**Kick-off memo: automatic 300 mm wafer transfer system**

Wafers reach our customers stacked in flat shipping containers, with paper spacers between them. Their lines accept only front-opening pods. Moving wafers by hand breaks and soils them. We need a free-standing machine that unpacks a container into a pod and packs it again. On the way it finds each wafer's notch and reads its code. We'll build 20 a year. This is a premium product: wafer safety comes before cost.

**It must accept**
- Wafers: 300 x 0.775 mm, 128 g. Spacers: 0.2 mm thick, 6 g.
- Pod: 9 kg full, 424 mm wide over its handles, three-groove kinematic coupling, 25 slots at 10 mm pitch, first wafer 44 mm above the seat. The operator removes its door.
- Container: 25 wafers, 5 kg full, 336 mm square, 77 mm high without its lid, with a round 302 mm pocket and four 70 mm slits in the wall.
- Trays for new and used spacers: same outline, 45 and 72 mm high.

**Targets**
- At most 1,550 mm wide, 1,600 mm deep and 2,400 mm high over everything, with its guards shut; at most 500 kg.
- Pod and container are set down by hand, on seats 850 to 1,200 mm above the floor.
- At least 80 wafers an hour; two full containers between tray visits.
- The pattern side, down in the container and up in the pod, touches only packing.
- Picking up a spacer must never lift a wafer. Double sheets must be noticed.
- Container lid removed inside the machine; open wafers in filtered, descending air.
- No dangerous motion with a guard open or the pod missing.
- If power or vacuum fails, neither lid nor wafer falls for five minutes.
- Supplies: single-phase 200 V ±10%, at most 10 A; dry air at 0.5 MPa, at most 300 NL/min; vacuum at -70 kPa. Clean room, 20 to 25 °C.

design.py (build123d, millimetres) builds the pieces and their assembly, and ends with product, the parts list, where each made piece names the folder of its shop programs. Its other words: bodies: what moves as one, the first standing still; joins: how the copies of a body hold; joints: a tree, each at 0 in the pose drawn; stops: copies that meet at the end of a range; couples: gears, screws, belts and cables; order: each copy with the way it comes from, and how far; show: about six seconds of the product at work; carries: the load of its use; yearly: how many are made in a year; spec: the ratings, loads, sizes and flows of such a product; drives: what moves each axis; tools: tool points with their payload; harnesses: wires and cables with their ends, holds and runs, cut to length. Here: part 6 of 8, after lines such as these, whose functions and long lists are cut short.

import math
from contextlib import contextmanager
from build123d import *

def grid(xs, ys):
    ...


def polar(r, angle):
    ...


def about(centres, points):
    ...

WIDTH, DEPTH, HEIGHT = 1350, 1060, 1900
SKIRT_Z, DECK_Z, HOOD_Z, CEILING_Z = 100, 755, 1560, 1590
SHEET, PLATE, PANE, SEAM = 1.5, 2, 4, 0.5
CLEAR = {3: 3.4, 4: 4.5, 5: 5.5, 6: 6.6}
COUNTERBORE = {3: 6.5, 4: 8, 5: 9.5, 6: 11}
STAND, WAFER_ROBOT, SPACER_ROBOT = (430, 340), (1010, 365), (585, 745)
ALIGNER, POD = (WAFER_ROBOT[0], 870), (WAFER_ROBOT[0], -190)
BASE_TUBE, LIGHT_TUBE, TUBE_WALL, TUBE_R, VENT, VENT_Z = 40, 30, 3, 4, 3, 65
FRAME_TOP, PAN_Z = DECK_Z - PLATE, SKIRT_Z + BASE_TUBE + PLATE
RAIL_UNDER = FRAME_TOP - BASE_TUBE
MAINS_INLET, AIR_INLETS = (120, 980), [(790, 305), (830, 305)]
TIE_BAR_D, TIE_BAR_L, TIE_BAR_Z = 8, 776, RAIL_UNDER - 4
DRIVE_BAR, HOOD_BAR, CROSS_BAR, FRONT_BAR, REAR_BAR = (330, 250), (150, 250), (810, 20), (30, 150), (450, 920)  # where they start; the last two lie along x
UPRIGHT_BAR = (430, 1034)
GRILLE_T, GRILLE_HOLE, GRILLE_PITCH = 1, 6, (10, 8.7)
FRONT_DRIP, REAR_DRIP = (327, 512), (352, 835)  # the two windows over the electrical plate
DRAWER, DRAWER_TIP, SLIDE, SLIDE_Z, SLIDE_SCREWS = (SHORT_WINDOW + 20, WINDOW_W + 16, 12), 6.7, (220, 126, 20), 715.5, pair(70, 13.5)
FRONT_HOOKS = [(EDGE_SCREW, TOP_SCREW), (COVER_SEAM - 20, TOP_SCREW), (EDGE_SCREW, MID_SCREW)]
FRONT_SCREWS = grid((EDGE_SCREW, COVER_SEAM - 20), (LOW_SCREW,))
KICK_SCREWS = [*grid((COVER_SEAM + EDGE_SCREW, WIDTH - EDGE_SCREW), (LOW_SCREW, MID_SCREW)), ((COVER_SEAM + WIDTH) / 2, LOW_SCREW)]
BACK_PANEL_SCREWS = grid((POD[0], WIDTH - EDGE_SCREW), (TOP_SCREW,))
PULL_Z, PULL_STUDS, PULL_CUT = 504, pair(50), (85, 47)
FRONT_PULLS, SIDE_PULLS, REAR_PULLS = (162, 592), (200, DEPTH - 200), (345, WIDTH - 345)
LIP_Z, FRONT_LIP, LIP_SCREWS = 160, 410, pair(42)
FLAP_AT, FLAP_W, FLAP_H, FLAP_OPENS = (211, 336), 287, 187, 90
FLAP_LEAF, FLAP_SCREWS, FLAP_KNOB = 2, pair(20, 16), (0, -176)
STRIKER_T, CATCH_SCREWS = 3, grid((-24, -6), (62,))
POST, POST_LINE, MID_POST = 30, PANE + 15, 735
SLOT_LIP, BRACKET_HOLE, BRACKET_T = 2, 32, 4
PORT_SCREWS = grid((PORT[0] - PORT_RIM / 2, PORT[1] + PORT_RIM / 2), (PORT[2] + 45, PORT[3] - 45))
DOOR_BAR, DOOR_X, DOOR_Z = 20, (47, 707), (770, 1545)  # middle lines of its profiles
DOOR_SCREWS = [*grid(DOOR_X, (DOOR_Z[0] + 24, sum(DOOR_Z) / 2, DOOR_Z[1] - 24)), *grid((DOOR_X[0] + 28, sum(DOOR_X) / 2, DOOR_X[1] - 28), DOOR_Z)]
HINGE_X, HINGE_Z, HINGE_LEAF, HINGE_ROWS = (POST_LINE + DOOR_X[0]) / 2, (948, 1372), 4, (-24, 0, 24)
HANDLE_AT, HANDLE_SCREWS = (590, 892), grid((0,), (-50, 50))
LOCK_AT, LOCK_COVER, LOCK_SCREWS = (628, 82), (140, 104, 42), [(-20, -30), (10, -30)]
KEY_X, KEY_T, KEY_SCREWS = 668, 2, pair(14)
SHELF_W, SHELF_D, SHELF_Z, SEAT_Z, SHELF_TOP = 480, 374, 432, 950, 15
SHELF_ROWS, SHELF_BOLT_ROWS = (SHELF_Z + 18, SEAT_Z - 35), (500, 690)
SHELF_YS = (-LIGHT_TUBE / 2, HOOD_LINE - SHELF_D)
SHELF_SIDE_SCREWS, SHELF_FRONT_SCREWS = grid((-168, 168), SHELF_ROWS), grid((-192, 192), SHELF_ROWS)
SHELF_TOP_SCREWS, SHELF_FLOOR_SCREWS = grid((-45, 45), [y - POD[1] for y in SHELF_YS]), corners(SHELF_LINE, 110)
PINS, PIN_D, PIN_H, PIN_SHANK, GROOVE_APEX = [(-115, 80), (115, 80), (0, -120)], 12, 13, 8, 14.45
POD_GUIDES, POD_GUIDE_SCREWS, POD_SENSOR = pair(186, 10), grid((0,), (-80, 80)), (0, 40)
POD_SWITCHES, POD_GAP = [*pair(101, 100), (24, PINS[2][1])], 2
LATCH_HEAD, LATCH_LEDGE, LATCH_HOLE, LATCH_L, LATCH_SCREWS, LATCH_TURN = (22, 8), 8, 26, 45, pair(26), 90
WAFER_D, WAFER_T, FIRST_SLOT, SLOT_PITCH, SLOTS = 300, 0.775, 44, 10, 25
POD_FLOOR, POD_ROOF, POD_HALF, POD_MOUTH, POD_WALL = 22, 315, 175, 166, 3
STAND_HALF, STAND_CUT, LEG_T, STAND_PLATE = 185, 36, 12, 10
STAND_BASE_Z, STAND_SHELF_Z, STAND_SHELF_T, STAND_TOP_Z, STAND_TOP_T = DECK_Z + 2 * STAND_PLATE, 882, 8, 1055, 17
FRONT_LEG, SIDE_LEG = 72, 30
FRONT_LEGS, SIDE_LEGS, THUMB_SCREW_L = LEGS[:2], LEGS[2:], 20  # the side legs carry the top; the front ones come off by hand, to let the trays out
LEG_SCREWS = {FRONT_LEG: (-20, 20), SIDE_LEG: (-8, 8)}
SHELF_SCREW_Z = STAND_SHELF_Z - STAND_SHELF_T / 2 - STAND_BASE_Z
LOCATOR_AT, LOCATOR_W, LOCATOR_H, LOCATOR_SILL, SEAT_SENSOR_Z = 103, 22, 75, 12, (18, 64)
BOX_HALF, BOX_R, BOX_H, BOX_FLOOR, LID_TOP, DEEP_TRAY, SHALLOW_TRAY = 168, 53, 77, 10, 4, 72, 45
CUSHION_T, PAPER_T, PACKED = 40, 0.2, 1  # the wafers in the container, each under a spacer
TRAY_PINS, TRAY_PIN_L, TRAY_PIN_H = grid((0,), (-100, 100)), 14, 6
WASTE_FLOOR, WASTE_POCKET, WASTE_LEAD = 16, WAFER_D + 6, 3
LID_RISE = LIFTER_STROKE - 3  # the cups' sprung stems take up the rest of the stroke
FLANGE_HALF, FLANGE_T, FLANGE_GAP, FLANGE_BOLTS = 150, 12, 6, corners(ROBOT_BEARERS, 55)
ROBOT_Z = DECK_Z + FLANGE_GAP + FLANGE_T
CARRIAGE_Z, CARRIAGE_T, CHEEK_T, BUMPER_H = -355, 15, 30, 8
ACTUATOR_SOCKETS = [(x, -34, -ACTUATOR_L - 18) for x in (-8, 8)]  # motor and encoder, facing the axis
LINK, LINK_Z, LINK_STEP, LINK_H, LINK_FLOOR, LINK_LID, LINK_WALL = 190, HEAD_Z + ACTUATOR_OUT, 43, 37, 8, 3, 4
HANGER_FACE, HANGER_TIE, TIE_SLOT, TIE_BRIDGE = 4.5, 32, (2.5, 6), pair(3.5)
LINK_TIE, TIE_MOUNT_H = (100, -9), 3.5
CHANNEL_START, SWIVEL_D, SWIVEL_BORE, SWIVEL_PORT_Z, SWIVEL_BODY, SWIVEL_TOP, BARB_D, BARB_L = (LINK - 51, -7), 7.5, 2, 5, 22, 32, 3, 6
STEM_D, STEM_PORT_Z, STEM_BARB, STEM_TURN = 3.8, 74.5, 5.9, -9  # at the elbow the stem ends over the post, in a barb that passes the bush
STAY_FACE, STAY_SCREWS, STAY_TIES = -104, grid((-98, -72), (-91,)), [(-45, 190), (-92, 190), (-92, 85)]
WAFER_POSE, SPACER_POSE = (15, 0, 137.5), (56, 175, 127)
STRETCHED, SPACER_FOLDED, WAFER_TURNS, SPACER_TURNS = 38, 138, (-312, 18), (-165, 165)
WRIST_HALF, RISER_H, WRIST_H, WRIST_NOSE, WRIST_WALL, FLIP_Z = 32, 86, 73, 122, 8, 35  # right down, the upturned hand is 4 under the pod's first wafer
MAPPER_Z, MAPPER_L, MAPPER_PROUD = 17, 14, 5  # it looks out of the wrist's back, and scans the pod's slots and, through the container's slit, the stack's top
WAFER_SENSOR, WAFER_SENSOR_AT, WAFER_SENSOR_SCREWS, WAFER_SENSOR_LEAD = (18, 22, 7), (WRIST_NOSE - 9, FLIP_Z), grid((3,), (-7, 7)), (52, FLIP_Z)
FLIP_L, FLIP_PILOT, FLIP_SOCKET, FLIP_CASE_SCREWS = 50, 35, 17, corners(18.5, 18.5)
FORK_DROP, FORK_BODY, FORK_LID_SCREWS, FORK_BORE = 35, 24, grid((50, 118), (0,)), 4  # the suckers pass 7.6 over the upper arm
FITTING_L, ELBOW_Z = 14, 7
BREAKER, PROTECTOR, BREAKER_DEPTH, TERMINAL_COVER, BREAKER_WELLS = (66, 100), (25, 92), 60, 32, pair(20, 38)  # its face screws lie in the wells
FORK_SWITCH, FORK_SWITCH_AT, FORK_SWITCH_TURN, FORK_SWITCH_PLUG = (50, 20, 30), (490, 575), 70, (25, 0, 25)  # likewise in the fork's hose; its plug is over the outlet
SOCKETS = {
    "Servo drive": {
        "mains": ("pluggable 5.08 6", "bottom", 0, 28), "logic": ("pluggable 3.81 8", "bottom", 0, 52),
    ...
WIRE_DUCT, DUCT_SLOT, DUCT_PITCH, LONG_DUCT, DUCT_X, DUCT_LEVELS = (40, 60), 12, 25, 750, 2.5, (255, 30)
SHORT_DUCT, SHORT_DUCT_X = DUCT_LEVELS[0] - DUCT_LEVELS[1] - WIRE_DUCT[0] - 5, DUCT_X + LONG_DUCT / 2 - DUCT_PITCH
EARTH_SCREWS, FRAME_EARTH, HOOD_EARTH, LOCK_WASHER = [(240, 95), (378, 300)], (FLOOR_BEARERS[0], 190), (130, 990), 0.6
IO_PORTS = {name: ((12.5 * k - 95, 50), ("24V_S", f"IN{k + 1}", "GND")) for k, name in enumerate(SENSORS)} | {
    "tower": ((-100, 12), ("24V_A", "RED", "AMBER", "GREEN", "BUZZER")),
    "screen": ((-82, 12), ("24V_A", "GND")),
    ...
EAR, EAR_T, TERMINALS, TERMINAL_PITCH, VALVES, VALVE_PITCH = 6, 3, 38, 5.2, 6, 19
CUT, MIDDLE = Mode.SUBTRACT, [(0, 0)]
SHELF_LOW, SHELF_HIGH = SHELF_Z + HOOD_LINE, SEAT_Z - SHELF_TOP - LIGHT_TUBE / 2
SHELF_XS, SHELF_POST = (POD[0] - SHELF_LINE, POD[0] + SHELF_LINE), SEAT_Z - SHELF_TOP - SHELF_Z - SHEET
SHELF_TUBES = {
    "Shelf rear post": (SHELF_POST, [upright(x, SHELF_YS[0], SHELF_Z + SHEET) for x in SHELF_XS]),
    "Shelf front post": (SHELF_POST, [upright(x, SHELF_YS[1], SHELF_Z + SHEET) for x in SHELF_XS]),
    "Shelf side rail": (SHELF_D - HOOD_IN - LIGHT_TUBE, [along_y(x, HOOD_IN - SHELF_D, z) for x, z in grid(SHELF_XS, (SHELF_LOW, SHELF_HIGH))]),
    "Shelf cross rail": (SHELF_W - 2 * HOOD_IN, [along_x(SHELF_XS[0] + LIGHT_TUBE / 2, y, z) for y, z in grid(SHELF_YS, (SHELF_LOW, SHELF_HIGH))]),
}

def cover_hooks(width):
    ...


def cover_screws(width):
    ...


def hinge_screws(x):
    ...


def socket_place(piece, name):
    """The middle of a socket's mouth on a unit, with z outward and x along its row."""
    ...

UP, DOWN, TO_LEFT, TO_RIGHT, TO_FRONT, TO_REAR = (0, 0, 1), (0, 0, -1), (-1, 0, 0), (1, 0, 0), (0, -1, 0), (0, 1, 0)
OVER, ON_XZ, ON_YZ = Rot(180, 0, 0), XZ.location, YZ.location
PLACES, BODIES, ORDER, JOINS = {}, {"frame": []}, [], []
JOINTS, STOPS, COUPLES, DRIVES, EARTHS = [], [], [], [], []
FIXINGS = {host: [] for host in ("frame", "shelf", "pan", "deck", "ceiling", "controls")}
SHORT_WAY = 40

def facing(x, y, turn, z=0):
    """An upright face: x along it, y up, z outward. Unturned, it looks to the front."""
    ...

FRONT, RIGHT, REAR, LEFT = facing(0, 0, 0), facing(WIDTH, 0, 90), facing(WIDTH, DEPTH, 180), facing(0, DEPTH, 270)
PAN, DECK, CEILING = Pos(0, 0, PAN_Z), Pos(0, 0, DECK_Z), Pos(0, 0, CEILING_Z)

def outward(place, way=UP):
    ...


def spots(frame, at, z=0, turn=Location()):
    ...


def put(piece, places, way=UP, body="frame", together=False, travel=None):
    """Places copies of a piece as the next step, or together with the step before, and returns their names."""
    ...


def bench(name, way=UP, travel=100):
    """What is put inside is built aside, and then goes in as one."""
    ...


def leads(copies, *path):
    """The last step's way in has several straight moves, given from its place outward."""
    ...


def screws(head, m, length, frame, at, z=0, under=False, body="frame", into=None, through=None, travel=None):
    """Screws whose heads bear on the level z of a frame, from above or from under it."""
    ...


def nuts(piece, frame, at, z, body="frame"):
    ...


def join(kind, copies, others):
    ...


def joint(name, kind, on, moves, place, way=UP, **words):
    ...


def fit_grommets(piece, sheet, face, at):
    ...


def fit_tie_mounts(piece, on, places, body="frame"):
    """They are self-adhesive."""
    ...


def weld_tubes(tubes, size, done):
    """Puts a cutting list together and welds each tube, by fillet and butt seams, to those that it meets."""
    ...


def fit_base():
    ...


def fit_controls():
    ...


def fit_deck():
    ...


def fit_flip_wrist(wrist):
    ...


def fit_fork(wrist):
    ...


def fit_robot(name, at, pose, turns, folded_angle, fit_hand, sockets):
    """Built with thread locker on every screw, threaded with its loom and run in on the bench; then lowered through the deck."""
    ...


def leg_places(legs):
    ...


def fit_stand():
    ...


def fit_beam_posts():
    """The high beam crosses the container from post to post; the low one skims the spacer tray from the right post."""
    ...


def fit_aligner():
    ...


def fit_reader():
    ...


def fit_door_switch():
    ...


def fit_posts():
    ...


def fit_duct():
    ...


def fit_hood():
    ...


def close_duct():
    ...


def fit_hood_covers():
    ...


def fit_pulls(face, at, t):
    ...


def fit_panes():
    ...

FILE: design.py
def fit_shelf():
    middle, seat = (POD[0], -SHELF_D / 2), Pos(*POD, SEAT_Z)
    fit_grommets("Panel grommet", put("Shelf back panel", FRONT, TO_FRONT), FRONT, [(POD[0], SHELF_BOLT_ROWS[1])])
    screws("Button", 5, 8, FRONT, BACK_PANEL_SCREWS, into="frame")
    with bench("shelf frame", TO_FRONT):
        weld_tubes(SHELF_TUBES, LIGHT_TUBE, {})
    fit_tie_mounts("Tie mount", ["Shelf cross rail-2"], [Pos(POD[0] - 60, SHELF_YS[0], SHELF_HIGH - LIGHT_TUBE / 2) * OVER])
    bolts = grid(SHELF_XS, SHELF_BOLT_ROWS)
    FIXINGS["shelf"] += [(COUNTERBORE[6], TUBE_WALL, seat) for seat in spots(FRONT, bolts, LIGHT_TUBE)]  # the heads pass the posts' front wall and clamp the rear one
    screws("Cap", 6, 12, FRONT, bolts, TUBE_WALL, into="frame", through="shelf", travel=2 * LIGHT_TUBE)
    with bench("pod seat"):
        top = put("Shelf top", seat)
        join("press", put("Coupling pin", spots(seat, PINS)), top)
        put("Pod sensor", seat * Pos(*POD_SENSOR))
        put("Pod switch", spots(seat, POD_SWITCHES))
        put("Pod plunger", spots(seat, POD_SWITCHES), together=True)
        nuts("Sensor nut", seat, [POD_SENSOR, *POD_SWITCHES], -SHELF_TOP)
        underside = seat * Pos(0, 0, -SHELF_TOP)
        latch = put("Pod latch", underside, DOWN) + put("Pod latch key", underside, body="pod latch", together=True)
        screws("Cap", 4, 12, underside, LATCH_SCREWS, -EAR_T, under=True)
        put("Pod guide", [seat * Pos(*at) * Rot(0, 0, turn) for at, turn in zip(POD_GUIDES, (0, 180))])
        screws("Cap", 4, 20, seat, about(POD_GUIDES, POD_GUIDE_SCREWS), 13.5)
    screws("Cap", 5, 16, seat, SHELF_TOP_SCREWS, -5.5, into="shelf")
    floor = Pos(*middle, SHELF_Z) * OVER
    covers = [("Shelf side cover", facing(*middle, turn) * Pos(0, 0, SHELF_W / 2), SHELF_SIDE_SCREWS) for turn in (90, 270)]
    covers += [("Shelf front cover", facing(POD[0], -SHELF_D, 0), SHELF_FRONT_SCREWS), ("Shelf floor", floor, SHELF_FLOOR_SCREWS)]
    for piece, face, at in covers:
        put(piece, face, outward(face))
        screws("Button", 5, 8, face, at, into="shelf")
    put("Port collar", FRONT, TO_FRONT)
    leads(screws("Button", 5, 12, FRONT, PORT_SCREWS, -PANE, under=True), (0, 2 * POST, 0), (STAND[0] - POD[0], 0, 0), (0, -4 * POST, 0))
    joint("pod latch", "hinge", "frame", "pod latch", underside, range=[0, LATCH_TURN])
    DRIVES.append({"joint": "pod latch", "by": latch, "rated": 0.05, "peak": 0.1, "speed": 360})


def fit_door():
    frame, across = FRONT * Pos(0, 0, -PANE - DOOR_BAR / 2), Rot(0, 0, 90)
    keys = spots(frame, grid((KEY_X,), DOOR_Z), -DOOR_BAR / 2, OVER)
    (left, right), (low, high) = DOOR_X, DOOR_Z
    with bench("door", TO_FRONT):
        put("Door pane", FRONT, body="door")
        put("Door rail", spots(frame, grid((left + DOOR_BAR / 2,), DOOR_Z), turn=Rot(0, 90, 0)), TO_REAR, "door")
        rail_nuts = spots(FRONT, [at for at in DOOR_SCREWS if at[1] in DOOR_Z], -PANE - SLOT_LIP, across)
        put("Door nut", rail_nuts + [nut for key in keys for nut in spots(key, KEY_SCREWS, -SLOT_LIP, across)], TO_RIGHT, "door")
        put("Door stile", spots(frame, grid(DOOR_X, (low + DOOR_BAR / 2,)), turn=Rot(-90, 0, 0)), TO_REAR, "door")
        put("Door nut", spots(FRONT, [at for at in DOOR_SCREWS if at[0] in DOOR_X] + hinge_screws(left), -PANE - SLOT_LIP), body="door")
        cubes = [frame * Pos(*at) * Rot(0, 0, 90 * k) for k, at in enumerate([(left, low), (right, low), (right, high), (left, high)])]
        put("Door corner", cubes, TO_REAR, "door")
        for cube, wall in grid(cubes, (ON_YZ, Plane.ZX.location)):
            screws("Button", 5, 12, cube * wall, MIDDLE, DOOR_BAR / 2 - 2, under=True, body="door")
        screws("Button", 4, 8, FRONT, DOOR_SCREWS, body="door")
        put("Door handle", FRONT * Pos(*HANDLE_AT), TO_FRONT, "door")
        screws("Button", 5, 12, FRONT * Pos(*HANDLE_AT), HANDLE_SCREWS, -PANE, under=True, body="door")
        for piece, key in zip(("Door key", "Top door key"), keys):
            put(piece, key, TO_REAR, "door")
            screws("Button", 4, 6, key, KEY_SCREWS, KEY_T, body="door")
    pins = spots(FRONT, grid((HINGE_X,), HINGE_Z), HINGE_LEAF)
    put("Door hinge fixed", [pin * Rot(0, 0, 90) for pin in pins], TO_FRONT)
    put("Door hinge leaf", [pin * Rot(0, 0, -90) for pin in pins], body="door", together=True)
    screws("Flat", 4, 16, FRONT, hinge_screws(POST_LINE), HINGE_LEAF)
    screws("Flat", 4, 12, FRONT, hinge_screws(left), HINGE_LEAF, body="door")
    joint("door", "hinge", "frame", "door", pins[0], (0, -1, 0), range=[0, 180], holds_by="hand")
    STOPS.append({"joint": "door", "at": 0, "between": ["Door stile-2", "Door stop-1"]})
    STOPS.append({"joint": "door", "at": 180, "between": ["Door hinge leaf-1", "Door hinge fixed-1"]})


def fit_flap():
    flap = FRONT * Pos(*FLAP_AT)
    pin = flap * Pos(0, 0, PANE + FLAP_LEAF)
    put("Breaker flap", flap, TO_FRONT, "flap")
    put("Flap hinge fixed", pin, TO_FRONT)
    put("Flap hinge leaf", pin * Rot(0, 0, 180), body="flap", together=True)
    for turn, grip, body in ((0, PANE + FLAP_LEAF + SHEET, "frame"), (180, PANE + FLAP_LEAF, "flap")):
        screws("Button", 3, 12, pin * Rot(0, 0, turn), FLAP_SCREWS, body=body)
        nuts("Nut M3", pin * Rot(0, 0, turn), FLAP_SCREWS, -grip, body)
    put("Flap knob", flap * Pos(*FLAP_KNOB, PANE), TO_FRONT, "flap")
    put("Flap striker", flap * Pos(*FLAP_KNOB), TO_REAR, "flap")
    screws("Flat", 4, 12, flap, [FLAP_KNOB], -STRIKER_T, under=True, body="flap")
    joint("breaker flap", "hinge", "frame", "flap", pin, TO_LEFT, range=[0, FLAP_OPENS], holds_by="hand")
    STOPS.append({"joint": "breaker flap", "at": 0, "between": ["Breaker flap-1", "Front cover-1"]})
    STOPS.append({"joint": "breaker flap", "at": FLAP_OPENS, "between": ["Flap hinge leaf-1", "Flap hinge fixed-1"]})


def fit_covers():
    side = (cover_hooks(DEPTH) + cover_screws(DEPTH), SIDE_PULLS, DEPTH / 2)
    covers = {
        "rear cover": ("Rear cover", REAR, cover_hooks(WIDTH) + cover_screws(WIDTH), REAR_PULLS, None),
        "right cover": ("Side cover", RIGHT, *side),
        "left cover": ("Side cover", LEFT, *side),
        "front cover": ("Front cover", FRONT, FRONT_HOOKS + FRONT_SCREWS, FRONT_PULLS, FRONT_LIP),
    }
    for name, (piece, face, at, pulls, lip) in covers.items():
        with bench(name, outward(face)):
            put(piece, face)
            fit_pulls(face, grid(pulls, (PULL_Z,)), SHEET)
            if lip:
                place = face * Pos(lip, LIP_Z)
                put("Lifting lip", place, outward(face))
                screws("Button", 3, 8, place, LIP_SCREWS, SHEET)
                nuts("Nut M3", place, LIP_SCREWS, -SHEET)
            if face is FRONT:
                fit_flap()
        screws("Button", 5, 8, face, at, into="frame")
    put("Kick cover", FRONT, TO_FRONT)
    screws("Button", 5, 8, FRONT, KICK_SCREWS, into="frame")


def load_trays():
    """They go in through the doorway, the lower one over the door switch's cover, and drop on their pins."""
    base, over_switch, way_out = Pos(*STAND, STAND_BASE_Z), DECK_Z + LOCK_COVER[2] + 2 - STAND_BASE_Z, (0, -STAND[1] - STAND_HALF, 0)
    with bench("waste tray"):
        waste = put("Waste tray", base)
        join("rests", put("Foam cushion", base * Pos(0, 0, WASTE_FLOOR), travel=DEEP_TRAY), waste)
    leads(["@waste tray"], (0, 0, over_switch), way_out)
    join("rests", waste, ["Stand base-1"])
    fresh = put("Spacer tray", Pos(*STAND, STAND_SHELF_Z))
    leads(fresh, (0, 0, 2 * TRAY_PIN_H), way_out)
    join("rests", fresh, ["Stand shelf-1"])
    for leg in leg_places(FRONT_LEGS):
        put("Stand front leg", leg, TO_FRONT)
        put("Thumb screw", spots(leg * ON_XZ, grid(LEG_SCREWS[FRONT_LEG], (SHELF_SCREW_Z,))), TO_FRONT)


def close_drip_trays():
    """The drawer and the loose grille go into the built machine by the ways that they come out."""
    floor, (run, fall) = SLIDE_Z + SHEET, polar(FRONT_DRIP[0] + SHORT_WAY, DRAWER_TIP)
    nose, bar = FRONT_DRIP[0] - DRAWER[0] / 2, HOOD_BAR[0] - TIE_BAR_D / 2
    level = nose - bar - (floor - RAIL_UNDER - 0.3) / math.tan(math.radians(DRAWER_TIP))
    drawer = put("Front drip tray", Pos(*FRONT_DRIP, floor))
    leads(drawer, (-level, 0, 0), (-run, 0, -fall))
    ORDER[-1]["turn"] = {"at": [nose, FRONT_DRIP[1], floor], "axis": TO_FRONT, "angle": DRAWER_TIP}
    join("rests", drawer, ["Tray slide-1"])
    join("rests", put("Loose grille", DECK * Pos(*REAR_DRIP, GRILLE_T - PLATE) * Rot(0, 0, 90)), ["Grille ledge-1"])


def load_container():
    seat = Pos(*STAND, STAND_TOP_Z)
    under, z = ["Stand top-1"], 0
    for piece, t in [("Container", BOX_FLOOR), ("Foam cushion", CUSHION_T)] + [("Wafer", WAFER_T), ("Paper spacer", PAPER_T)] * PACKED:
        layer = put(piece, seat * Pos(0, 0, z), travel=LOCATOR_H + 10)
        join("rests", layer, under)
        under, z = layer, z + t
    put("Container lid", seat, body="lid", travel=BOX_H + 10)
    joint("lid", "slide", "frame", "lid", seat, range=[0, LID_RISE], loose=True)


def load_pod():
    seat = Pos(*POD, SEAT_Z)
    base = put("Pod base", seat)
    for piece in ("Pod shell", "Left pod handle", "Right pod handle"):
        put(piece, seat, together=True)
    put("Pod flange", seat * Pos(0, 0, POD_ROOF), together=True)
    put("Pod shelves", [seat, seat * Rot(0, 0, 180)], together=True)
    join("rests", base, [f"Coupling pin-{k + 1}" for k in range(len(PINS))])


fit_base()
fit_controls()
fit_deck()
fit_stand()
load_container()
fit_beam_posts()
fit_robot("wafer", WAFER_ROBOT, WAFER_POSE, WAFER_TURNS, WAFER_POSE[2], fit_flip_wrist, 6)
fit_robot("spacer", SPACER_ROBOT, SPACER_POSE, SPACER_TURNS, SPACER_FOLDED, fit_fork, 4)
fit_aligner()
fit_reader()
fit_door_switch()
fit_posts()
fit_duct()
fit_hood()
close_duct()
fit_hood_covers()
fit_panes()
fit_shelf()
close_drip_trays()
load_trays()
fit_door()
fit_covers()
load_pod()


# ---------------------------------------------------------------- wiring
HARNESSES, WORLD, TIED, THREADED = [], Location(), {"cover": "ties"}, {"fitted_in_place": True}
PHASES, ENCODER, SENSING = "U red, V white, W black", "5V brown, 0V blue, D+ yellow, D- grey", "24V brown, out black, 0V blue"
MOTOR_CABLE, ENCODER_CABLE, DATA_CABLE = ("4x0.5 screened cable", 6.2), ("4x0.14 screened twisted-pair cable", 4.4), ("Cat6", 4.5)
FAN_CABLE, GUARD_LOCK = ("3x0.75 cable", 5.7), "11 brown, 12 white, 21 blue, 22 black, lock+ red, lock- grey"
# Inside the robots: fine-stranded PTFE cores for flexing and torsion. Those of the 200 V motors and their encoders have served screens, earthed at the sockets' shells
MOTOR_QUAD, ENCODER_QUAD = ("4x0.25 screened robot cable", 3), ("4x0.08 screened twisted-pair robot cable", 2.2)
# The elbow twists what passes it by 100 degrees each way in 60 mm, or 1660 a metre: loose single wires bear 2570 and more, the data pair 2000
FLIP_PAIR, FLIP_WIRE, SIGNAL_WIRE = ("2x0.03 thin-wall twisted-pair robot cable", 0.9), "AWG28 PTFE", "AWG30 PTFE"
HOSES = {4: "PU hose 4x2.5", 6: "PU hose 6x4", 8: "PU hose 8x5"}
METERED = {"hand": 6, "ionizer": 6, "fork": 6, "cups": 4}  # the hoses that pass a flow meter, and their sizes
METERS = {"hand": "Flow meter-1", "ionizer": "Flow meter-2", "fork": "Fine flow meter-1", "cups": "Flow meter-3"}
# Cut list: the free length that leads to each hold and each end
CUT_LENGTHS = {
    "wafer robot": {
        "loom stay 2": 110, "loom stay 3": 85, "loom hanger 1": 355, "loom hanger 2": 365, "turn motor socket": 100, "turn motor": 33,
        "turn encoder socket": 145, "turn encoder": 36, "reach motor socket": 120, "reach motor": 37, "reach encoder socket": 175, "reach encoder": 40,
        "tie mount 1": 285, "tie mount 2": 260, "loom hanger 3": 170, "hand": 113, "flip socket": 150, "flip": 133, "mapping socket": 125, "mapping": 83,
        "wafer": 175, "union": 180, "swivel 1 in": 85, "swivel 1 out": 105, "swivel 2 in": 85, "swivel 2 out": 53,
    },
    "spacer robot": {
        "loom stay 2": 110, "loom stay 3": 85, "loom hanger 1": 355, "loom hanger 2": 365, "turn motor socket": 100, "turn motor": 33,
        "turn encoder socket": 145, "turn encoder": 36, "reach motor socket": 120, "reach motor": 38, "reach encoder socket": 175, "reach encoder": 40,
        "tie mount 1": 285, "union": 180, "swivel 3 in": 85,
    },
    "Spacer forearm": {"swivel 3 out": 105, "swivel 4 in": 85},
    "Spacer hand": {"hand": 120},
    "Mains": {
        "mains gland 1": 74, "floor pan 1": 155, "floor pan 2": 270, "floor pan 3": 270, "floor pan 4": 170, "jacket": 130, "Main breaker-1 line": 150,
        "earth": 340,
    },
    "Panel": {
        "upper wire duct 1": 240, "J27": 115, "J28": 225, "Noise filter-1 load": 90, "Contactor-2 line": 220, "upper wire duct 2": 200,
        "Servo drive-6 mains": 230, "Servo drive-6 logic": 230, "Stepper driver-1 supply": 185, "Controller-1 supply": 130, "Controller-1 serial": 105,
        "Safety relay-1 outputs": 85, "Power supply-1 load": 225, "Contactor-1 line": 100, "upper wire duct 3": 200, "Servo drive-5 mains": 80,
        "Servo drive-5 logic": 90, "Servo drive-4 mains": 125, "Servo drive-4 logic": 135, "Servo drive-3 mains": 180, "Servo drive-3 logic": 180,
        "Terminal block-1 mains": 160, "Terminal block-1 earth": 205, "upper wire duct 4": 150, "Servo drive-2 mains": 80, "Servo drive-2 logic": 90,
        "Servo drive-1 mains": 130, "Servo drive-1 logic": 135, "Flip driver-1 supply": 180, "Terminal block-1 plus": 110, "Terminal block-1 minus": 130,
        "lower wire duct 2": 32, "Noise filter-1 line": 90, "plate earth": 130, "lower wire duct 3": 100, "Contactor-1 load": 195, "Contactor-2 load": 120,
        "lower wire duct 4": 200, "Power supply-1 line": 120, "lower wire duct 5": 150, "Terminal block-1 fan": 290, "Terminal block-1 bonds": 155,
        "Terminal block-1 coils": 235, "frame earth": 125, "floor pan 1": 90, "Main breaker-1 load": 145, "Circuit protector-1 load": 120,
        "Circuit protector-1 line": 235, "Circuit protector-2 load": 110, "Circuit protector-2 line": 230,
    },
    "Bus 1": {"Stepper driver-1 bus in": 110},
    "Bus 2": {"Servo drive-6 bus in": 105},
    "Bus 3": {"Servo drive-5 bus in": 105},
    "Bus 4": {"Servo drive-4 bus in": 105},
    "Bus 5": {"Servo drive-3 bus in": 105},
    "Bus 6": {"Servo drive-2 bus in": 105},
    "Bus 7": {"Servo drive-1 bus in": 105},
    "Bus 8": {"Flip driver-1 bus in": 105},
    "Safety link": {"Safety relay-1 control": 110},
    "Motors": {
        "tie bar 2": 105, "tie bar 3": 100, "upright tie bar 1": 215, "upright tie bar 2": 280, "floor pan 1": 275, "floor pan 2": 210, "floor pan 3": 265,
        "floor pan 4": 245, "floor pan 5": 86, "wafer lift motor": 170, "wafer lift encoder": 120, "wafer lift brake": 155, "wafer turn motor": 200,
        "wafer turn encoder": 145, "wafer reach motor": 170, "wafer reach encoder": 125, "Servo drive-1 motor": 115, "Servo drive-1 encoder": 120,
        "Servo drive-1 brake": 120, "Servo drive-2 motor": 160, "Servo drive-2 encoder": 160, "Servo drive-3 motor": 120, "Servo drive-3 encoder": 125,
        "flip": 155, "Flip driver-1 motor": 225, "mapping": 230, "Servo drive-1 latch": 130, "floor pan 6": 205, "floor pan 7": 86, "spacer lift motor": 165,
        "spacer lift encoder": 120, "spacer lift brake": 155, "spacer turn motor": 200, "spacer turn encoder": 145, "spacer reach motor": 170,
        "spacer reach encoder": 125, "Servo drive-4 motor": 165, "Servo drive-4 encoder": 170, "Servo drive-4 brake": 165, "Servo drive-4 latch": 175, "vacuum switch": 265, "Servo drive-5 motor": 120,
        "Servo drive-5 encoder": 125, "Servo drive-6 motor": 165, "Servo drive-6 encoder": 170,
    },
    "Fan": {
        "terminals": 170, "tie bar 1": 495, "large tie mount 1": 355, "large tie mount 2": 393, "ceiling 1": 345, "hood earth": 89, "ceiling 2": 275,
        "ceiling 3": 180, "tap": 110, "fan control": 170, "fan": 345,
    },
    "Stack fan": {"stack fan": 310},
    "Reader power": {"reader post 1": 165, "reader post 2": 153, "reader post 3": 151, "socket": 165},
    "Reader data": {"reader post 1": 220, "reader post 2": 153, "reader post 3": 151, "socket": 155},
    "Raw air": {"Filter regulator-1 in": 185},
    "Clean air": {"Valve manifold-1 air": 93},
    "Raw vacuum": {"Vacuum filter-1 in": 305},
    "Clean vacuum": {"Valve manifold-1 vacuum": 93},
    "Reservoir in": {"Lid reservoir-1 in": 78},
    "Reservoir out": {"Valve manifold-1 cups vacuum": 120},
    "Regulator in": {"Vacuum regulator-1 in": 80},
    "Regulator out": {"Valve manifold-1 fork vacuum": 80},
    "Gauges": {
        "tie bar 1": 350, "Valve manifold-1 hand": 115, "hand flow in": 330, "Valve manifold-1 ionizer": 115, "ionizer flow in": 355,
        "Valve manifold-1 fork": 115, "fork flow in": 370, "Valve manifold-1 cups": 120, "cups flow in": 230, "Valve manifold-1 chuck gauge": 135,
        "pressure": 180,
    },
    "Hands": {
        "air plate 1": 475, "air plate 2": 195, "floor pan 1": 235, "hand flow out": 180, "line filter": 280, "fork flow out": 215, "vacuum switch": 120,
    },
    "Fork vacuum": {"floor pan 1": 100, "fork union": 180},
    "Hand air": {"hand union": 290},
    "Instruments": {
        "hand flow lead": 225, "J11": 230, "ionizer flow lead": 235, "J12": 220, "fork flow lead": 255, "J13": 210, "cups flow lead": 125, "J14": 205,
        "pressure": 105, "J15": 195,
    },
    "Front seat": {"stand side leg 2": 163, "stand top 1": 120, "sensor": 110, "J8": 505},
    "Front lid": {"stand side leg 2": 163, "stand top 1": 120, "sensor": 160, "J7": 500},
    "Left seat": {"stand side leg 2": 163, "sensor": 140, "J10": 380},
    "Left lid": {"stand side leg 2": 163, "sensor": 190, "J9": 370},
    "High beam": {"front deck 1": 70, "beam post 1": 160, "sensor": 320, "J6": 330},
    "Low beam": {"tie bar 2": 180, "beam post 1": 265, "sensor": 75, "J5": 365},
    "High emitter": {"tie bar 2": 180, "beam post 1": 240, "sensor": 320, "J23": 340},
    "Pod": {
        "tie bar 2": 270, "tie bar 3": 105, "tie mount 1": 520, "sensor": 185, "J16": 230, "tie bar 4": 300, "Safety relay-1 pod": 200, "switch 1": 115,
        "switch 2": 210, "switch 3": 380, "latch": 230,
    },
    "Door": {"switch": 240, "tie bar 2": 340, "Safety relay-1 door": 175},
    "Deck": {
        "tie bar 2": 230, "tie bar 3": 75, "air plate 1": 335, "Valve manifold-1 coils": 71, "J26": 225, "tie bar 4": 135, "tie bar 5": 145, "tie bar 6": 160,
        "Valve manifold-1 chuck": 380, "tie bar 7": 275, "tie bar 8": 280, "tie bar 9": 290, "reader power": 115, "reader data": 140, "J25": 240,
        "Controller-1 reader": 235, "large tie mount 1": 460, "spin motor": 170, "Stepper driver-1 motor": 250, "chuck": 180, "line receiver": 165,
        "Controller-1 line": 185, "line emitter": 305, "J24": 250, "Vacuum regulator-1 setting": 365, "Lid reservoir-1 switch": 295, "Controller-1 vacuum": 190,
    },
    "Hood": {
        "air plate 1": 465, "Valve manifold-1 lid up": 115, "Valve manifold-1 lid down": 115, "tie bar 2": 275, "tie bar 3": 180, "tie bar 4": 170,
        "cups flow out": 225, "ionizer flow out": 235, "tie bar 5": 155, "large tie mount 1": 375, "large tie mount 2": 393, "ceiling 1": 355, "ceiling 2": 255,
        "rear lamp": 150, "J20": 255, "height": 310, "J1": 165, "colour": 345, "J2": 170, "ceiling 3": 220, "ceiling 4": 330, "ceiling 5": 385,
        "lid cylinder 1": 165, "lid up port": 230, "lid down switch": 180, "J4": 210, "lid down port": 135, "lid up switch": 120, "J3": 175, "ceiling 6": 340,
        "lance": 430, "ionizer": 380, "J19": 215, "ionizer air": 365, "ceiling 7": 330, "stop": 350, "Safety relay-1 stop": 100, "ceiling 8": 270,
        "screen": 155, "J18": 210, "Controller-1 screen": 225, "screen data": 175, "ceiling 9": 280, "ceiling 10": 235, "ceiling 11": 270, "right lamp": 180,
        "J21": 230, "ceiling 12": 170, "tower": 355, "J17": 255, "ceiling 13": 195, "top lock": 145, "Safety relay-1 top door": 175,
    },
}


def place_of(copy):
    piece, _, number = copy.rpartition("-")
    return PLACES[piece][int(number) - 1]


def points(place, *spots):
    return [[round(v, 2) for v in (place * Pos(*at)).position] for at in spots]


def cores(owner, names, amps):
    """Nets, colours and currents of the cores that serve one motor."""
    return [(f"{owner} {core.split()[0]}", core.split()[1], amps) for core in names.split(", ")]


def motor_cores(axis):
    return cores(axis, PHASES, 1.5) + [("PE", "green-yellow", 0)]


def fan_cores(amps):
    return [("L1 fan", "black", amps), ("L2 fan", "white", amps), ("PE", "green-yellow", 0)]


class Harness(dict):
    """A tree. Each hold or end hangs on "last" by a run through the points "via"; it is placed in "frame", or else on its own copy."""

    def __init__(self, name, after, trunk=None):
        super().__init__(name=name, after=after, ends={}, holds={}, runs=[], wires=[], cables=[])
        self.trunk = trunk
        HARNESSES.append(self)

    def lead(self, last, name, via=(), run=None):
        if last:
            self["runs"].append({"via": [last, CUT_LENGTHS.get(self["name"], {}).get(name, 0), *via, name], **(run or {})})
        return name

    def end(self, last, name, on, by, at=(0, 0, 0), out=UP, row=TO_RIGHT, frame=None, via=(), run=None, **words):
        frame = frame or place_of(on)
        words |= {"on": on} if on else {}
        self["ends"][name] = {"by": by, "at": points(frame, at)[0], "out": outward(frame, out), "row": outward(frame, row), **words}
        return self.lead(last, name, via, run)

    def socket(self, last, unit, name, **words):
        piece = unit.rpartition("-")[0]
        return self.end(last, f"{unit} {name}", unit, SOCKETS[piece][name][0], frame=place_of(unit) * socket_place(piece, name).location, **words)

    def port(self, last, name, via=()):
        ref = f"J{list(IO_PORTS).index(name) + 1}"
        self["ends"][ref] = {"board": "IO board-1", "ref": ref, "keyed": "numbered sleeve", **THREADED}
        return self.lead(last, ref, via)

    def earth(self, last, name, screw, out, **words):
        return self.end(last, name, screw, "ring M5", out=out, row=UP, **words)

    def hold(self, last, near, at, along, frame=None, via=(), run=None, **words):
        frame, piece = frame or place_of(near), near.rpartition("-")[0].lower()
        name = f"{piece} {sum(other.startswith(piece) for other in self['holds']) + 1}"
        self["holds"][name] = {"at": points(frame, at)[0], "along": outward(frame, along), **words}
        return self.lead(last, name, via, run or self.trunk)

    def tie(self, last, on, at, along, frame=None, **words):
        return self.hold(last, on, at, along, frame, tie=on, **words)

    def tape(self, last, copy, at, along, **words):
        return self.hold(last, copy, at, along, by="tape", on=copy, **words)

    def mount(self, last, copy, d, **words):
        return self.tie(last, copy, (0, 0, TIE_MOUNT_H + d / 2), TO_RIGHT, **words)

    def bar(self, last, number, at, d, side=-90, **words):
        """On a tie bar, at that x or y of the machine; d is the bundle's thickness, and side the angle round the bar from the level."""
        (x, y), (aside, up) = (DRIVE_BAR, HOOD_BAR, CROSS_BAR, FRONT_BAR, REAR_BAR)[number - 1], polar((TIE_BAR_D + d) / 2, side)
        spot, along = ((x + aside, at), TO_REAR) if number < 4 else ((at, y + aside), TO_RIGHT)
        return self.tie(last, f"Tie bar-{number}", (*spot, TIE_BAR_Z + up), along, WORLD, **words)

    def sheet(self, last, piece, at, turn, d, **words):
        """On a sheet, which gets two holes for the tie."""
        seat = PLACES[piece][0] * Pos(*at, PLATE * (piece == "Ceiling")) * Rot(0, 0, turn)
        FIXINGS[{"Floor pan": "pan", "Ceiling": "ceiling"}.get(piece, "controls")] += [(CLEAR[5], PLATE, hole) for hole in spots(seat, grid((0,), (-6, 6)))]
        return self.tie(last, f"{piece}-1", (0, 0, d / 2), TO_RIGHT, seat, **words)

    def wire(self, net, start, end, size, amps):
        self["wires"].append([net, start, end, size, amps])

    def singles(self, start, end, size, lines, first=1, far=1):
        """Loose wires, on pins as a cable's cores."""
        for k, (net, colour, amps) in enumerate(lines):
            self.wire(net, f"{start}.{first + k}", f"{end}.{far + k}", f"{size} {colour}", amps)

    def cable(self, start, end, kind, d, lines=(), first=1, far=1):
        """Its cores take the pins from "first" on at the start, and from "far" on at the end."""
        pins = {"cores": [[net, str(first + k), str(far + k), colour, amps] for k, (net, colour, amps) in enumerate(lines)]} if lines else {}
        self["cables"].append({"kind": kind, "d": d, "from": start, "to": end, **pins})

    def hose(self, start, end, d):
        self.cable(start, end, HOSES[d], d)


def robot_sockets(k):
    """Turn motor, turn encoder, reach motor and reach encoder, in the foot of robot 1 or 2."""
    return [f"Motor socket-{2 * k - 1}", f"Signal socket-{4 * k - 3}", f"Motor socket-{2 * k}", f"Signal socket-{4 * k - 2}"]


def swivel_inlet(loom, last, n):
    body = f"Swivel body-{n}"
    return loom.end(last, f"swivel {n} in", body, "fitting", (SWIVEL_D / 2 + BARB_L, 0, SWIVEL_PORT_Z), TO_RIGHT, UP, via=points(place_of(body), (30, 0, SWIVEL_PORT_Z)), after=body)

def elbow_outlet(loom, last, k):
    stem, way = f"Long swivel stem-{k}", over_pulley(f"Forearm-{k}")[:1:-1]
    return loom.end(last, f"swivel {2 * k - 1} out", stem, "fitting", (STEM_BARB, 0, STEM_PORT_Z), TO_RIGHT, UP, via=way, after=f"Tension axle-{2 * k}")


def wrist_outlet(loom, last, k):
    stem = f"Swivel stem-{k}"
    return loom.end(last, f"swivel {2 * k} out", stem, "fitting", (0, 0, SWIVEL_TOP), after=stem)


def over_pulley(link):
    """From the hollow shaft at a link's root toward its tie."""
    return points(place_of(link), (-2, 0, 10), (6, -1, 27), (28, -4, 33), (50, -8, 31))


def past_swivel(link):
    """Along a link's channel beside the hose, and up the post's bore."""
    return points(place_of(link) * Pos(LINK, 0), (-28, 0.5, 5), (-10, 3, 7), (-4.2, 3.4, 16), (-4.2, 3.4, SWIVEL_TOP))


def wire_flip_arm(loom, root, upper_tie, below):
    """The wires run loose through elbow and wrist, beside the swivels."""
    twisted, step = {"cover": "twisted"}, {"after": "Straight fitting-1"}
    way = past_swivel("Upper arm-1") + points(place_of("Forearm-1"), (-1, -3.9, 20), (4, -8, 31), (28, -10, 32), (50, -13, 30))
    fore_tie = loom.mount(upper_tie, "Tie mount-2", 5.5, via=way, after="Tension axle-2")
    last = loom.tie(fore_tie, "Loom hanger-3", (0, 1.5, -HANGER_TIE), UP, via=past_swivel("Forearm-1"), after="Loom hanger-3")
    loom.hose(elbow_outlet(loom, fore_tie, 1), swivel_inlet(loom, fore_tie, 2), 4)
    loom.hose(wrist_outlet(loom, last, 1), loom.end(last, "hand", "Straight fitting-1", "fitting", (0, 0, FITTING_L), **step), 4)
    start = loom.end(root, "flip socket", "Signal socket-3", "solder", (0, 0, -FLANGE_T), DOWN, run=twisted, pitch=1.4, **below)
    flip, encoder = loom.end(last, "flip", "Flip actuator case-1", "JST SH 7", (0, FLIP_SOCKET, -FLIP_L), DOWN, run=twisted, **step), cores("flip", ENCODER, 0.05)
    loom.singles(start, flip, FLIP_WIRE, cores("flip", PHASES, 0.7))
    loom.singles(start, flip, SIGNAL_WIRE, encoder[:2], first=4, far=4)
    loom.cable(start, flip, *FLIP_PAIR, encoder[2:], first=6, far=6)
    start = loom.end(root, "mapping socket", "Signal socket-4", "solder", (0, 0, -FLANGE_T), DOWN, run=twisted, pitch=1.6, **below)
    loom.singles(start, loom.end(last, "mapping", "Mapping sensor-1", "lead", (0, 0, -MAPPER_L), DOWN, **step), SIGNAL_WIRE, cores("mapping", SENSING, 0.02))
    (w, _, t), (x, z) = WAFER_SENSOR, WAFER_SENSOR_LEAD
    way = points(place_of("Wrist housing-1"), (15, 10, z - 12), (x - 2, WRIST_HALF - 5, z), (x + 1, WRIST_HALF + 1, z))
    sensor = loom.end(last, "wafer", "Wafer sensor-1", "JST GH 3", (-w / 2, 0, -t / 2), TO_LEFT, TO_REAR, via=way, **step, **THREADED)
    loom.singles(start, sensor, SIGNAL_WIRE, cores("wafer", SENSING, 0.02), first=4)


def pipe_fork_arm():
    hose = Harness("Spacer forearm", "Tension axle-4")
    tie = hose.mount(None, "Tie mount-4", 4)
    hose.hose(elbow_outlet(hose, tie, 2), swivel_inlet(hose, tie, 4), 4)
    hose, way = Harness("Spacer hand", "@spacer hand"), points(place_of("Fork bracket-1"), (4, 0, 10), (FORK_LID_SCREWS[0][0], -9, 17))
    start = wrist_outlet(hose, None, 2)
    hose.hose(start, hose.end(start, "hand", "Elbow fitting-1", "fitting", (FITTING_L, 0, ELBOW_Z), TO_RIGHT, UP, via=way), 4)


def wire_robot(name, k):
    """Fine wires and the hand's hose, from the sockets in the foot through every hollow joint. It is tied to the head before that goes into the column.
    The ties are drawn tight with each joint in the middle of its range, so that the loom twists half as far each way."""
    stay, hangers = f"Loom stay-{k}", (f"Loom hanger-{3 * k - 2}", f"Loom hanger-{3 * k - 1}")
    loom, below, braid, twisted = Harness(f"{name} robot", hangers[1]), {"after": f"@{name} head"}, {"cover": "braid"}, {"cover": "twisted"}
    loop, arch, foot = ((x, STAY_FACE + 4, z) for x, z in STAY_TIES)
    rise = place_of(f"Carriage-{k}").position.Z - ROBOT_Z - CARRIAGE_Z
    root = loom.tie(None, stay, foot, UP, **below)
    last = loom.tie(root, stay, arch, UP, run=braid, **below)
    last = loom.tie(last, stay, loop, UP, via=points(place_of(stay), ((loop[0] + arch[0]) / 2, loop[1], loop[2] + 28)), run=braid, **below)
    lower = loom.tie(last, hangers[0], (0, 0, -HANGER_TIE), UP, via=points(place_of(stay), (loop[0] / 2, loop[1] / 2, rise / 2 - 42)), run=braid, **below)
    upper = loom.tie(lower, hangers[1], (0, 0, -HANGER_TIE), UP, run=braid)
    sockets = iter(robot_sockets(k))
    for axis, case, tie, step in (("turn", 2 * k - 1, lower, below), ("reach", 2 * k, upper, {})):
        lines = (("motor", "Mini-Fit 2x2", MOTOR_QUAD, motor_cores(f"{name} {axis}")), ("encoder", "Micro-Fit 2x2", ENCODER_QUAD, cores(f"{name} {axis}", ENCODER, 0.1)))
        for (line, plug, quad, nets), at in zip(lines, ACTUATOR_SOCKETS):
            start = loom.end(root, f"{axis} {line} socket", next(sockets), "solder", (0, 0, -FLANGE_T), DOWN, run=twisted, pitch=2.2, **below)
            loom.cable(start, loom.end(tie, f"{axis} {line}", f"Actuator case-{case}", plug, at, TO_REAR, **step), *quad, nets)
    tie = loom.mount(upper, f"Tie mount-{2 * k - 1}", 5.5, via=over_pulley(f"Upper arm-{k}"), after=f"Tension axle-{2 * k - 1}")
    loom.hose(loom.end(root, "union", f"Robot union-{k}", "fitting", (0, 0, -FLANGE_T), DOWN, **below), swivel_inlet(loom, tie, 2 * k - 1), 4)
    if name == "wafer":
        wire_flip_arm(loom, root, tie, below)
    else:
        pipe_fork_arm()


def wire_motors():
    """Screened cables from the drives, wrapped against chafing: back along their tie bar, down to the floor pan and over it to both robots."""
    loom, (x, y), mouth = Harness("Motors", "@spacer robot", {"cover": "spiral"}), UPRIGHT_BAR, (0, 0, FITTING_L)
    ties = [loom.bar(None, 1, 750, 13)]
    ties += [loom.bar(ties[0], 1, 850, 22)]
    ties += [loom.bar(ties[1], 1, 945, 27)]
    corner = loom.tie(ties[2], "Upright tie bar-1", (x, y - 18.5, 560), UP, WORLD)
    last = spacer = loom.tie(corner, "Upright tie bar-1", (x, y - 18.5, 290), UP, WORLD)
    for at, turn in (((620, 995), 0), ((820, 995), 0), ((900, 780), 90)):
        last = loom.sheet(last, "Floor pan", at, turn, 19)
    for name, k, last, (x, y) in (("wafer", 1, last, WAFER_ROBOT), ("spacer", 2, spacer, SPACER_ROBOT)):
        behind = loom.sheet(last, "Floor pan", (x - 110, y + 180), 90, 22)
        under = loom.sheet(behind, "Floor pan", (x - 110, y + 95), 90, 16)
        motor, (turn, turn_encoder, reach, reach_encoder) = f"Lift motor case-{k}", robot_sockets(k)
        ends = {"lift": [loom.end(behind, f"{name} lift {line}", motor, plug, at, TO_FRONT) for line, plug, at in (("motor", "Mini-Fit 2x2", (6, -42, -40)), ("encoder", "Micro-Fit 2x2", (0, -42, -100)), ("brake", "Micro-Fit 2", (-7, -42, -40)))]}
        for axis, power, encoder in (("turn", turn, turn_encoder), ("reach", reach, reach_encoder)):
            ends[axis] = [loom.end(under, f"{name} {axis} {line}", on, plug, mouth, keyed="numbered sleeve") for line, on, plug in (("motor", power, "M12 power 4"), ("encoder", encoder, "M12 8"))]
        for n, (axis, plugs) in enumerate(ends.items(), 3 * k - 2):
            tie, drive, owner = ties[(6 - n) // 2], f"Servo drive-{n}", f"{name} {axis}"
            loom.cable(loom.socket(tie, drive, "motor", keyed="numbered sleeve"), plugs[0], *MOTOR_CABLE, motor_cores(owner))
            loom.cable(loom.socket(tie, drive, "encoder", keyed="numbered sleeve"), plugs[1], *ENCODER_CABLE, cores(owner, ENCODER, 0.1))
            if axis == "lift":
                loom.cable(loom.socket(tie, drive, "brake"), plugs[2], "2x0.25 cable", 3.8, cores(owner, "B+ brown, B- blue", 0.3))
        if name == "wafer":
            flip = loom.end(under, "flip", "Signal socket-3", "M12 8", mouth, keyed="numbered sleeve")
            loom.cable(loom.socket(corner, "Flip driver-1", "motor"), flip, "8x0.14 screened twisted-pair cable", 5.4, cores("flip", PHASES, 0.7) + cores("flip", ENCODER, 0.05))
            mapping = loom.end(under, "mapping", "Signal socket-4", "M12 8", mouth, keyed="numbered sleeve")
            loom.cable(loom.socket(ties[2], "Servo drive-1", "latch"), mapping, "6x0.14 screened cable", 4.4, cores("mapping", SENSING, 0.02) + cores("wafer", SENSING, 0.02))
        else:
            way = points(PAN, (463, 770, 5), (465, 690, 5))
            switch = loom.end(under, "vacuum switch", "Fork vacuum switch-1", "JST GH 3", FORK_SWITCH_PLUG, TO_RIGHT, TO_REAR, via=way)
            loom.cable(loom.socket(ties[1], "Servo drive-4", "latch"), switch, "3x0.14 cable", 2.8, cores("fork vacuum", SENSING, 0.02))


def wire_bus():
    """Patch leads from the controller through all eight drives."""
    units = ["Controller-1", "Stepper driver-1", *(f"Servo drive-{n}" for n in range(6, 0, -1)), "Flip driver-1"]
    for k, (source, sink) in enumerate(zip(units, units[1:]), 1):
        lead = Harness(f"Bus {k}", "IO board-1")
        start = lead.socket(None, source, "bus out")
        lead.cable(start, lead.socket(start, sink, "bus in"), *DATA_CABLE)


def wire_safety_link():
    """The screen's reset key and the requests to unlock go to the safety relay, and the state of each guard comes back."""
    lead = Harness("Safety link", "IO board-1")
    start = lead.socket(None, "Controller-1", "safety")
    lines = cores("safety", "reset white, unlock_door red, unlock_pod pink, stop_free brown, door_locked green, pod_locked yellow, torque_on grey, 0V blue", 0.01)
    lead.cable(start, lead.socket(start, "Safety relay-1", "control"), "8x0.14 cable", 4.6, lines)


def breaker_end(loom, last, copy, side):
    """The line terminals on top, or the load terminals below, reached through a window in the breaker box."""
    half, window = (BREAKER if copy == "Main breaker-1" else PROTECTOR)[1] / 2, 70 if side > 0 else -68
    return loom.end(last, f"{copy} {'line' if side > 0 else 'load'}", copy, "ferrule", (0, side * half, 25), (0, side, 0), via=points(place_of(copy), (0, window, 0)), pitch=12)


def wire_panel():
    """Single wires in the ducts of the electrical plate. The drives' plugs have a second set of terminals, from which the supply loops on."""
    loom, panel, (high, low), depth = Harness("Panel", "@breaker box"), PLACES["Electrical plate"][0], DUCT_LEVELS, 22
    drives, small = [f"Servo drive-{n}" for n in range(6, 0, -1)], ["Stepper driver-1", "Flip driver-1"]
    drops = {high: [(d, s) for d in drives for s in ("mains", "logic")] + [(d, "supply") for d in small], low: []}
    drops[high] += [("Controller-1", "supply"), ("Controller-1", "serial"), ("Safety relay-1", "outputs"), ("IO board-1", "supply"), ("IO board-1", "serial")]
    for unit in ("Noise filter-1", "Terminal block-1", "Power supply-1", "Contactor-1", "Contactor-2"):
        for name, (_, face, *_) in SOCKETS[unit[:-2]].items():
            drops[high if face == "top" else low].append((unit, name))
    corner = loom.hold(None, "Lower wire duct-1", (SHORT_DUCT_X, low, depth), TO_RIGHT, panel)
    for level, duct, stations in ((high, "Upper wire duct-1", (-230, -80, 120, 320)), (low, "Lower wire duct-1", (-130, 20, 220, 320))):
        slots = {}
        for unit, name in drops[level]:
            x = (panel.inverse() * place_of(unit)).position.X + (IO_PORTS[name][0][0] if unit == "IO board-1" else SOCKETS[unit[:-2]][name][2])
            x = DUCT_X + DUCT_PITCH * ((x - DUCT_X) // DUCT_PITCH + 0.5)
            slots.setdefault(next((at for at in stations if at >= x + 30), stations[-1]), []).append((x, unit, name))
        last, via = corner, points(panel, (SHORT_DUCT_X, low + 50, depth), (SHORT_DUCT_X, high - 30, depth)) if level == high else []
        for station in sorted(slots, reverse=True):
            last, via = loom.hold(last, duct, (station, level, depth), TO_RIGHT, panel, via, {"in": "Short wire duct-1" if via else duct}), []
            for x, unit, name in slots[station]:
                side = 1 if (panel.inverse() * place_of(unit)).position.Y > level else -1
                gap = points(panel, (x, level + side * WIRE_DUCT[0] / 2, 35 if unit == "IO board-1" else SOCKETS[unit[:-2]][name][3]))
                if unit == "IO board-1":
                    loom.port(last, name, gap)
                else:
                    loom.socket(last, unit, name, via=gap, run=TIED if station - x > 150 else None, **({"pitch": TERMINAL_PITCH} if SOCKETS[unit[:-2]][name][0] == "ferrule" else {"keyed": "numbered sleeve"}))
            if (level, station) == (low, 320):
                loom.earth(last, "plate earth", EARTHS[0], TO_FRONT, via=points(panel, (EARTH_SCREWS[0][0], low + WIRE_DUCT[0] / 2, 16)))
    loom.earth(corner, "frame earth", EARTHS[2], TO_FRONT, via=points(WORLD, (405, 160, PAN_Z + 15)))
    box = loom.sheet(corner, "Floor pan", (335, 150), 60, 12)
    for copy, side in (("Main breaker-1", -1), *grid(("Circuit protector-1", "Circuit protector-2"), (-1, 1))):
        breaker_end(loom, box, copy, side)

    block, board, safety = "Terminal block-1", f"J{len(IO_PORTS) - 1}", "Safety relay-1 outputs"
    for pin, (line, colour) in enumerate((("L1", "black"), ("L2", "white")), 1):
        heavy, light = f"AWG14 {colour}", f"0.75 mm2 {colour}"
        loom.wire(f"{line} switched", f"Main breaker-1 load.{pin}", f"Noise filter-1 line.{pin}", heavy, 7.6)
        loom.wire(f"{line} filtered", f"Noise filter-1 load.{pin}", f"{block} mains.{4 * pin - 3}", heavy, 7.6)
        for way, (unit, amps) in enumerate((("Contactor-1", 5.3), ("Circuit protector-1", 1.4), ("Circuit protector-2", 0.9)), 4 * pin - 2):
            loom.wire(f"{line} filtered", f"{block} mains.{way}", f"{unit} line.{pin}", heavy, amps)
        loom.wire(f"{line} supply", f"Circuit protector-1 load.{pin}", f"Power supply-1 line.{pin}", light, 1.4)
        loom.wire(f"{line} fan", f"Circuit protector-2 load.{pin}", f"{block} fan.{pin}", light, 0.9)
        loom.wire(f"{line} between", f"Contactor-1 load.{pin}", f"Contactor-2 load.{pin}", heavy, 5.3)
        for source, drive in zip([f"Contactor-2 line.{pin}"] + [f"{d} mains.{pin + 3}" for d in drives], drives):
            loom.wire(f"{line} drives", source, f"{drive} mains.{pin}", heavy, 5.3)
    earths = [(f"{block} bonds.{k}", end) for k, end in enumerate(("plate earth.1", "frame earth.1", "Noise filter-1 line.3", "Power supply-1 line.3", f"{block} fan.3", f"{block} fan.4"), 1)]
    for start, end in earths + list(zip([f"{block} earth.1"] + [f"{d} mains.6" for d in drives], [f"{d} mains.3" for d in drives])):
        loom.wire("PE", start, end, "AWG14 green-yellow", 0)
    loom.wire("GND>PE", f"{block} minus.7", f"{block} earth.2", "AWG14 green-yellow", 0)
    for pin, (net, side, colour) in enumerate((("+24V", "plus", "red"), ("GND", "minus", "blue")), 1):
        loom.wire(net, f"Power supply-1 load.{pin}", f"{block} {side}.1", f"AWG14 {colour}", 10)
        for way, (end, amps) in enumerate(((board, 3), ("Controller-1 supply", 1.7), (safety, 0.5), (f"{drives[0]} logic", 2)), 2):
            loom.wire(net, f"{block} {side}.{way}", f"{end}.{pin}", f"0.75 mm2 {colour}", amps)
        for source, drive in zip(drives, drives[1:]):
            loom.wire(net, f"{source} logic.{pin + 2}", f"{drive} logic.{pin}", f"0.75 mm2 {colour}", 1.7)
    for pin, channel in ((5, "A"), (6, "B")):
        for source, drive in zip([f"{safety}.{pin + 2}"] + [f"{d} logic.{pin + 2}" for d in drives], drives):
            loom.wire(f"torque off {channel}", source, f"{drive} logic.{pin}", "0.5 mm2 orange", 0.06)
    # The contactors' third poles cut the 24 V of the small drivers' motors and of the lid's valve, and their break contacts report back; the drivers' logic stays on
    for net, start, end, amps in (
        ("+24V", f"{block} plus.6", "Contactor-1 line.3", 2),
        ("24V between", "Contactor-1 load.3", "Contactor-2 load.3", 2),
        ("24V_SAFE", "Contactor-2 line.3", f"{small[0]} supply.1", 2),
        ("24V_SAFE", f"{small[0]} supply.3", f"{small[1]} supply.1", 0.8),
        ("24V_SAFE", f"{small[1]} supply.3", f"{board}.3", 0.1),
        ("GND", f"{block} minus.6", f"{small[0]} supply.2", 2),
        ("GND", f"{small[0]} supply.4", f"{small[1]} supply.2", 0.7),
        ("+24V", f"{block} plus.7", f"{small[0]} supply.5", 0.3),
        ("+24V", f"{small[0]} supply.6", f"{small[1]} supply.5", 0.15),
        ("coil 1", f"{safety}.3", "Contactor-1 line.5", 0.13),
        ("coil 2", f"{safety}.4", "Contactor-2 line.5", 0.13),
        ("GND", "Contactor-1 load.5", f"{block} coils.1", 0.13),
        ("GND", "Contactor-2 load.5", f"{block} coils.2", 0.13),
        ("feedback out", f"{safety}.5", "Contactor-1 line.4", 0.01),
        ("feedback between", "Contactor-1 load.4", "Contactor-2 load.4", 0.01),
        ("feedback in", "Contactor-2 line.4", f"{safety}.6", 0.01),
    ):
        loom.wire(net, start, end, f"0.5 mm2 {'blue' if net == 'GND' else 'red'}", amps)
    loom.cable("Controller-1 serial", f"J{len(IO_PORTS)}", "3x0.14 twisted cable", 3.2, [(net, colour, 0.05) for net, colour in zip(IO_PORTS["serial"][1], ("yellow", "grey", "blue"))])


def wire_mains():
    """The works' supply comes up through the gland and over the floor pan to the breaker; its earth has a screw of its own."""
    cord, x = Harness("Mains", "@breaker box"), MAINS_INLET[0]
    start = cord.end(None, "supply", None, "open", (*MAINS_INLET, -80), frame=PAN)
    last = cord.hold(start, "Mains gland-1", (0, 0, -5), UP, by="Mains gland-1")
    for y in (860, 600, 340):
        last = cord.sheet(last, "Floor pan", (x, y), 90, 9)
    last = cord.sheet(last, "Floor pan", (150, 185), -45, 9)
    strip = cord.end(last, "jacket", None, "strip", (205, 135, 90), frame=PAN, along=UP)
    breaker, earth = breaker_end(cord, strip, "Main breaker-1", 1), cord.earth(strip, "earth", EARTHS[1], TO_RIGHT)
    lines = [("L1", "black", 7.6), ("L2", "white", 7.6), ("PE", "green-yellow", 0)]
    cord.cable(start, strip, "3x2.5 cable", 9, lines)
    for pin, ((net, colour, amps), end) in enumerate(zip(lines, (f"{breaker}.1", f"{breaker}.2", f"{earth}.1")), 1):
        cord.wire(net, f"{strip}.{pin}", end, f"2.5 mm2 {colour}", amps)
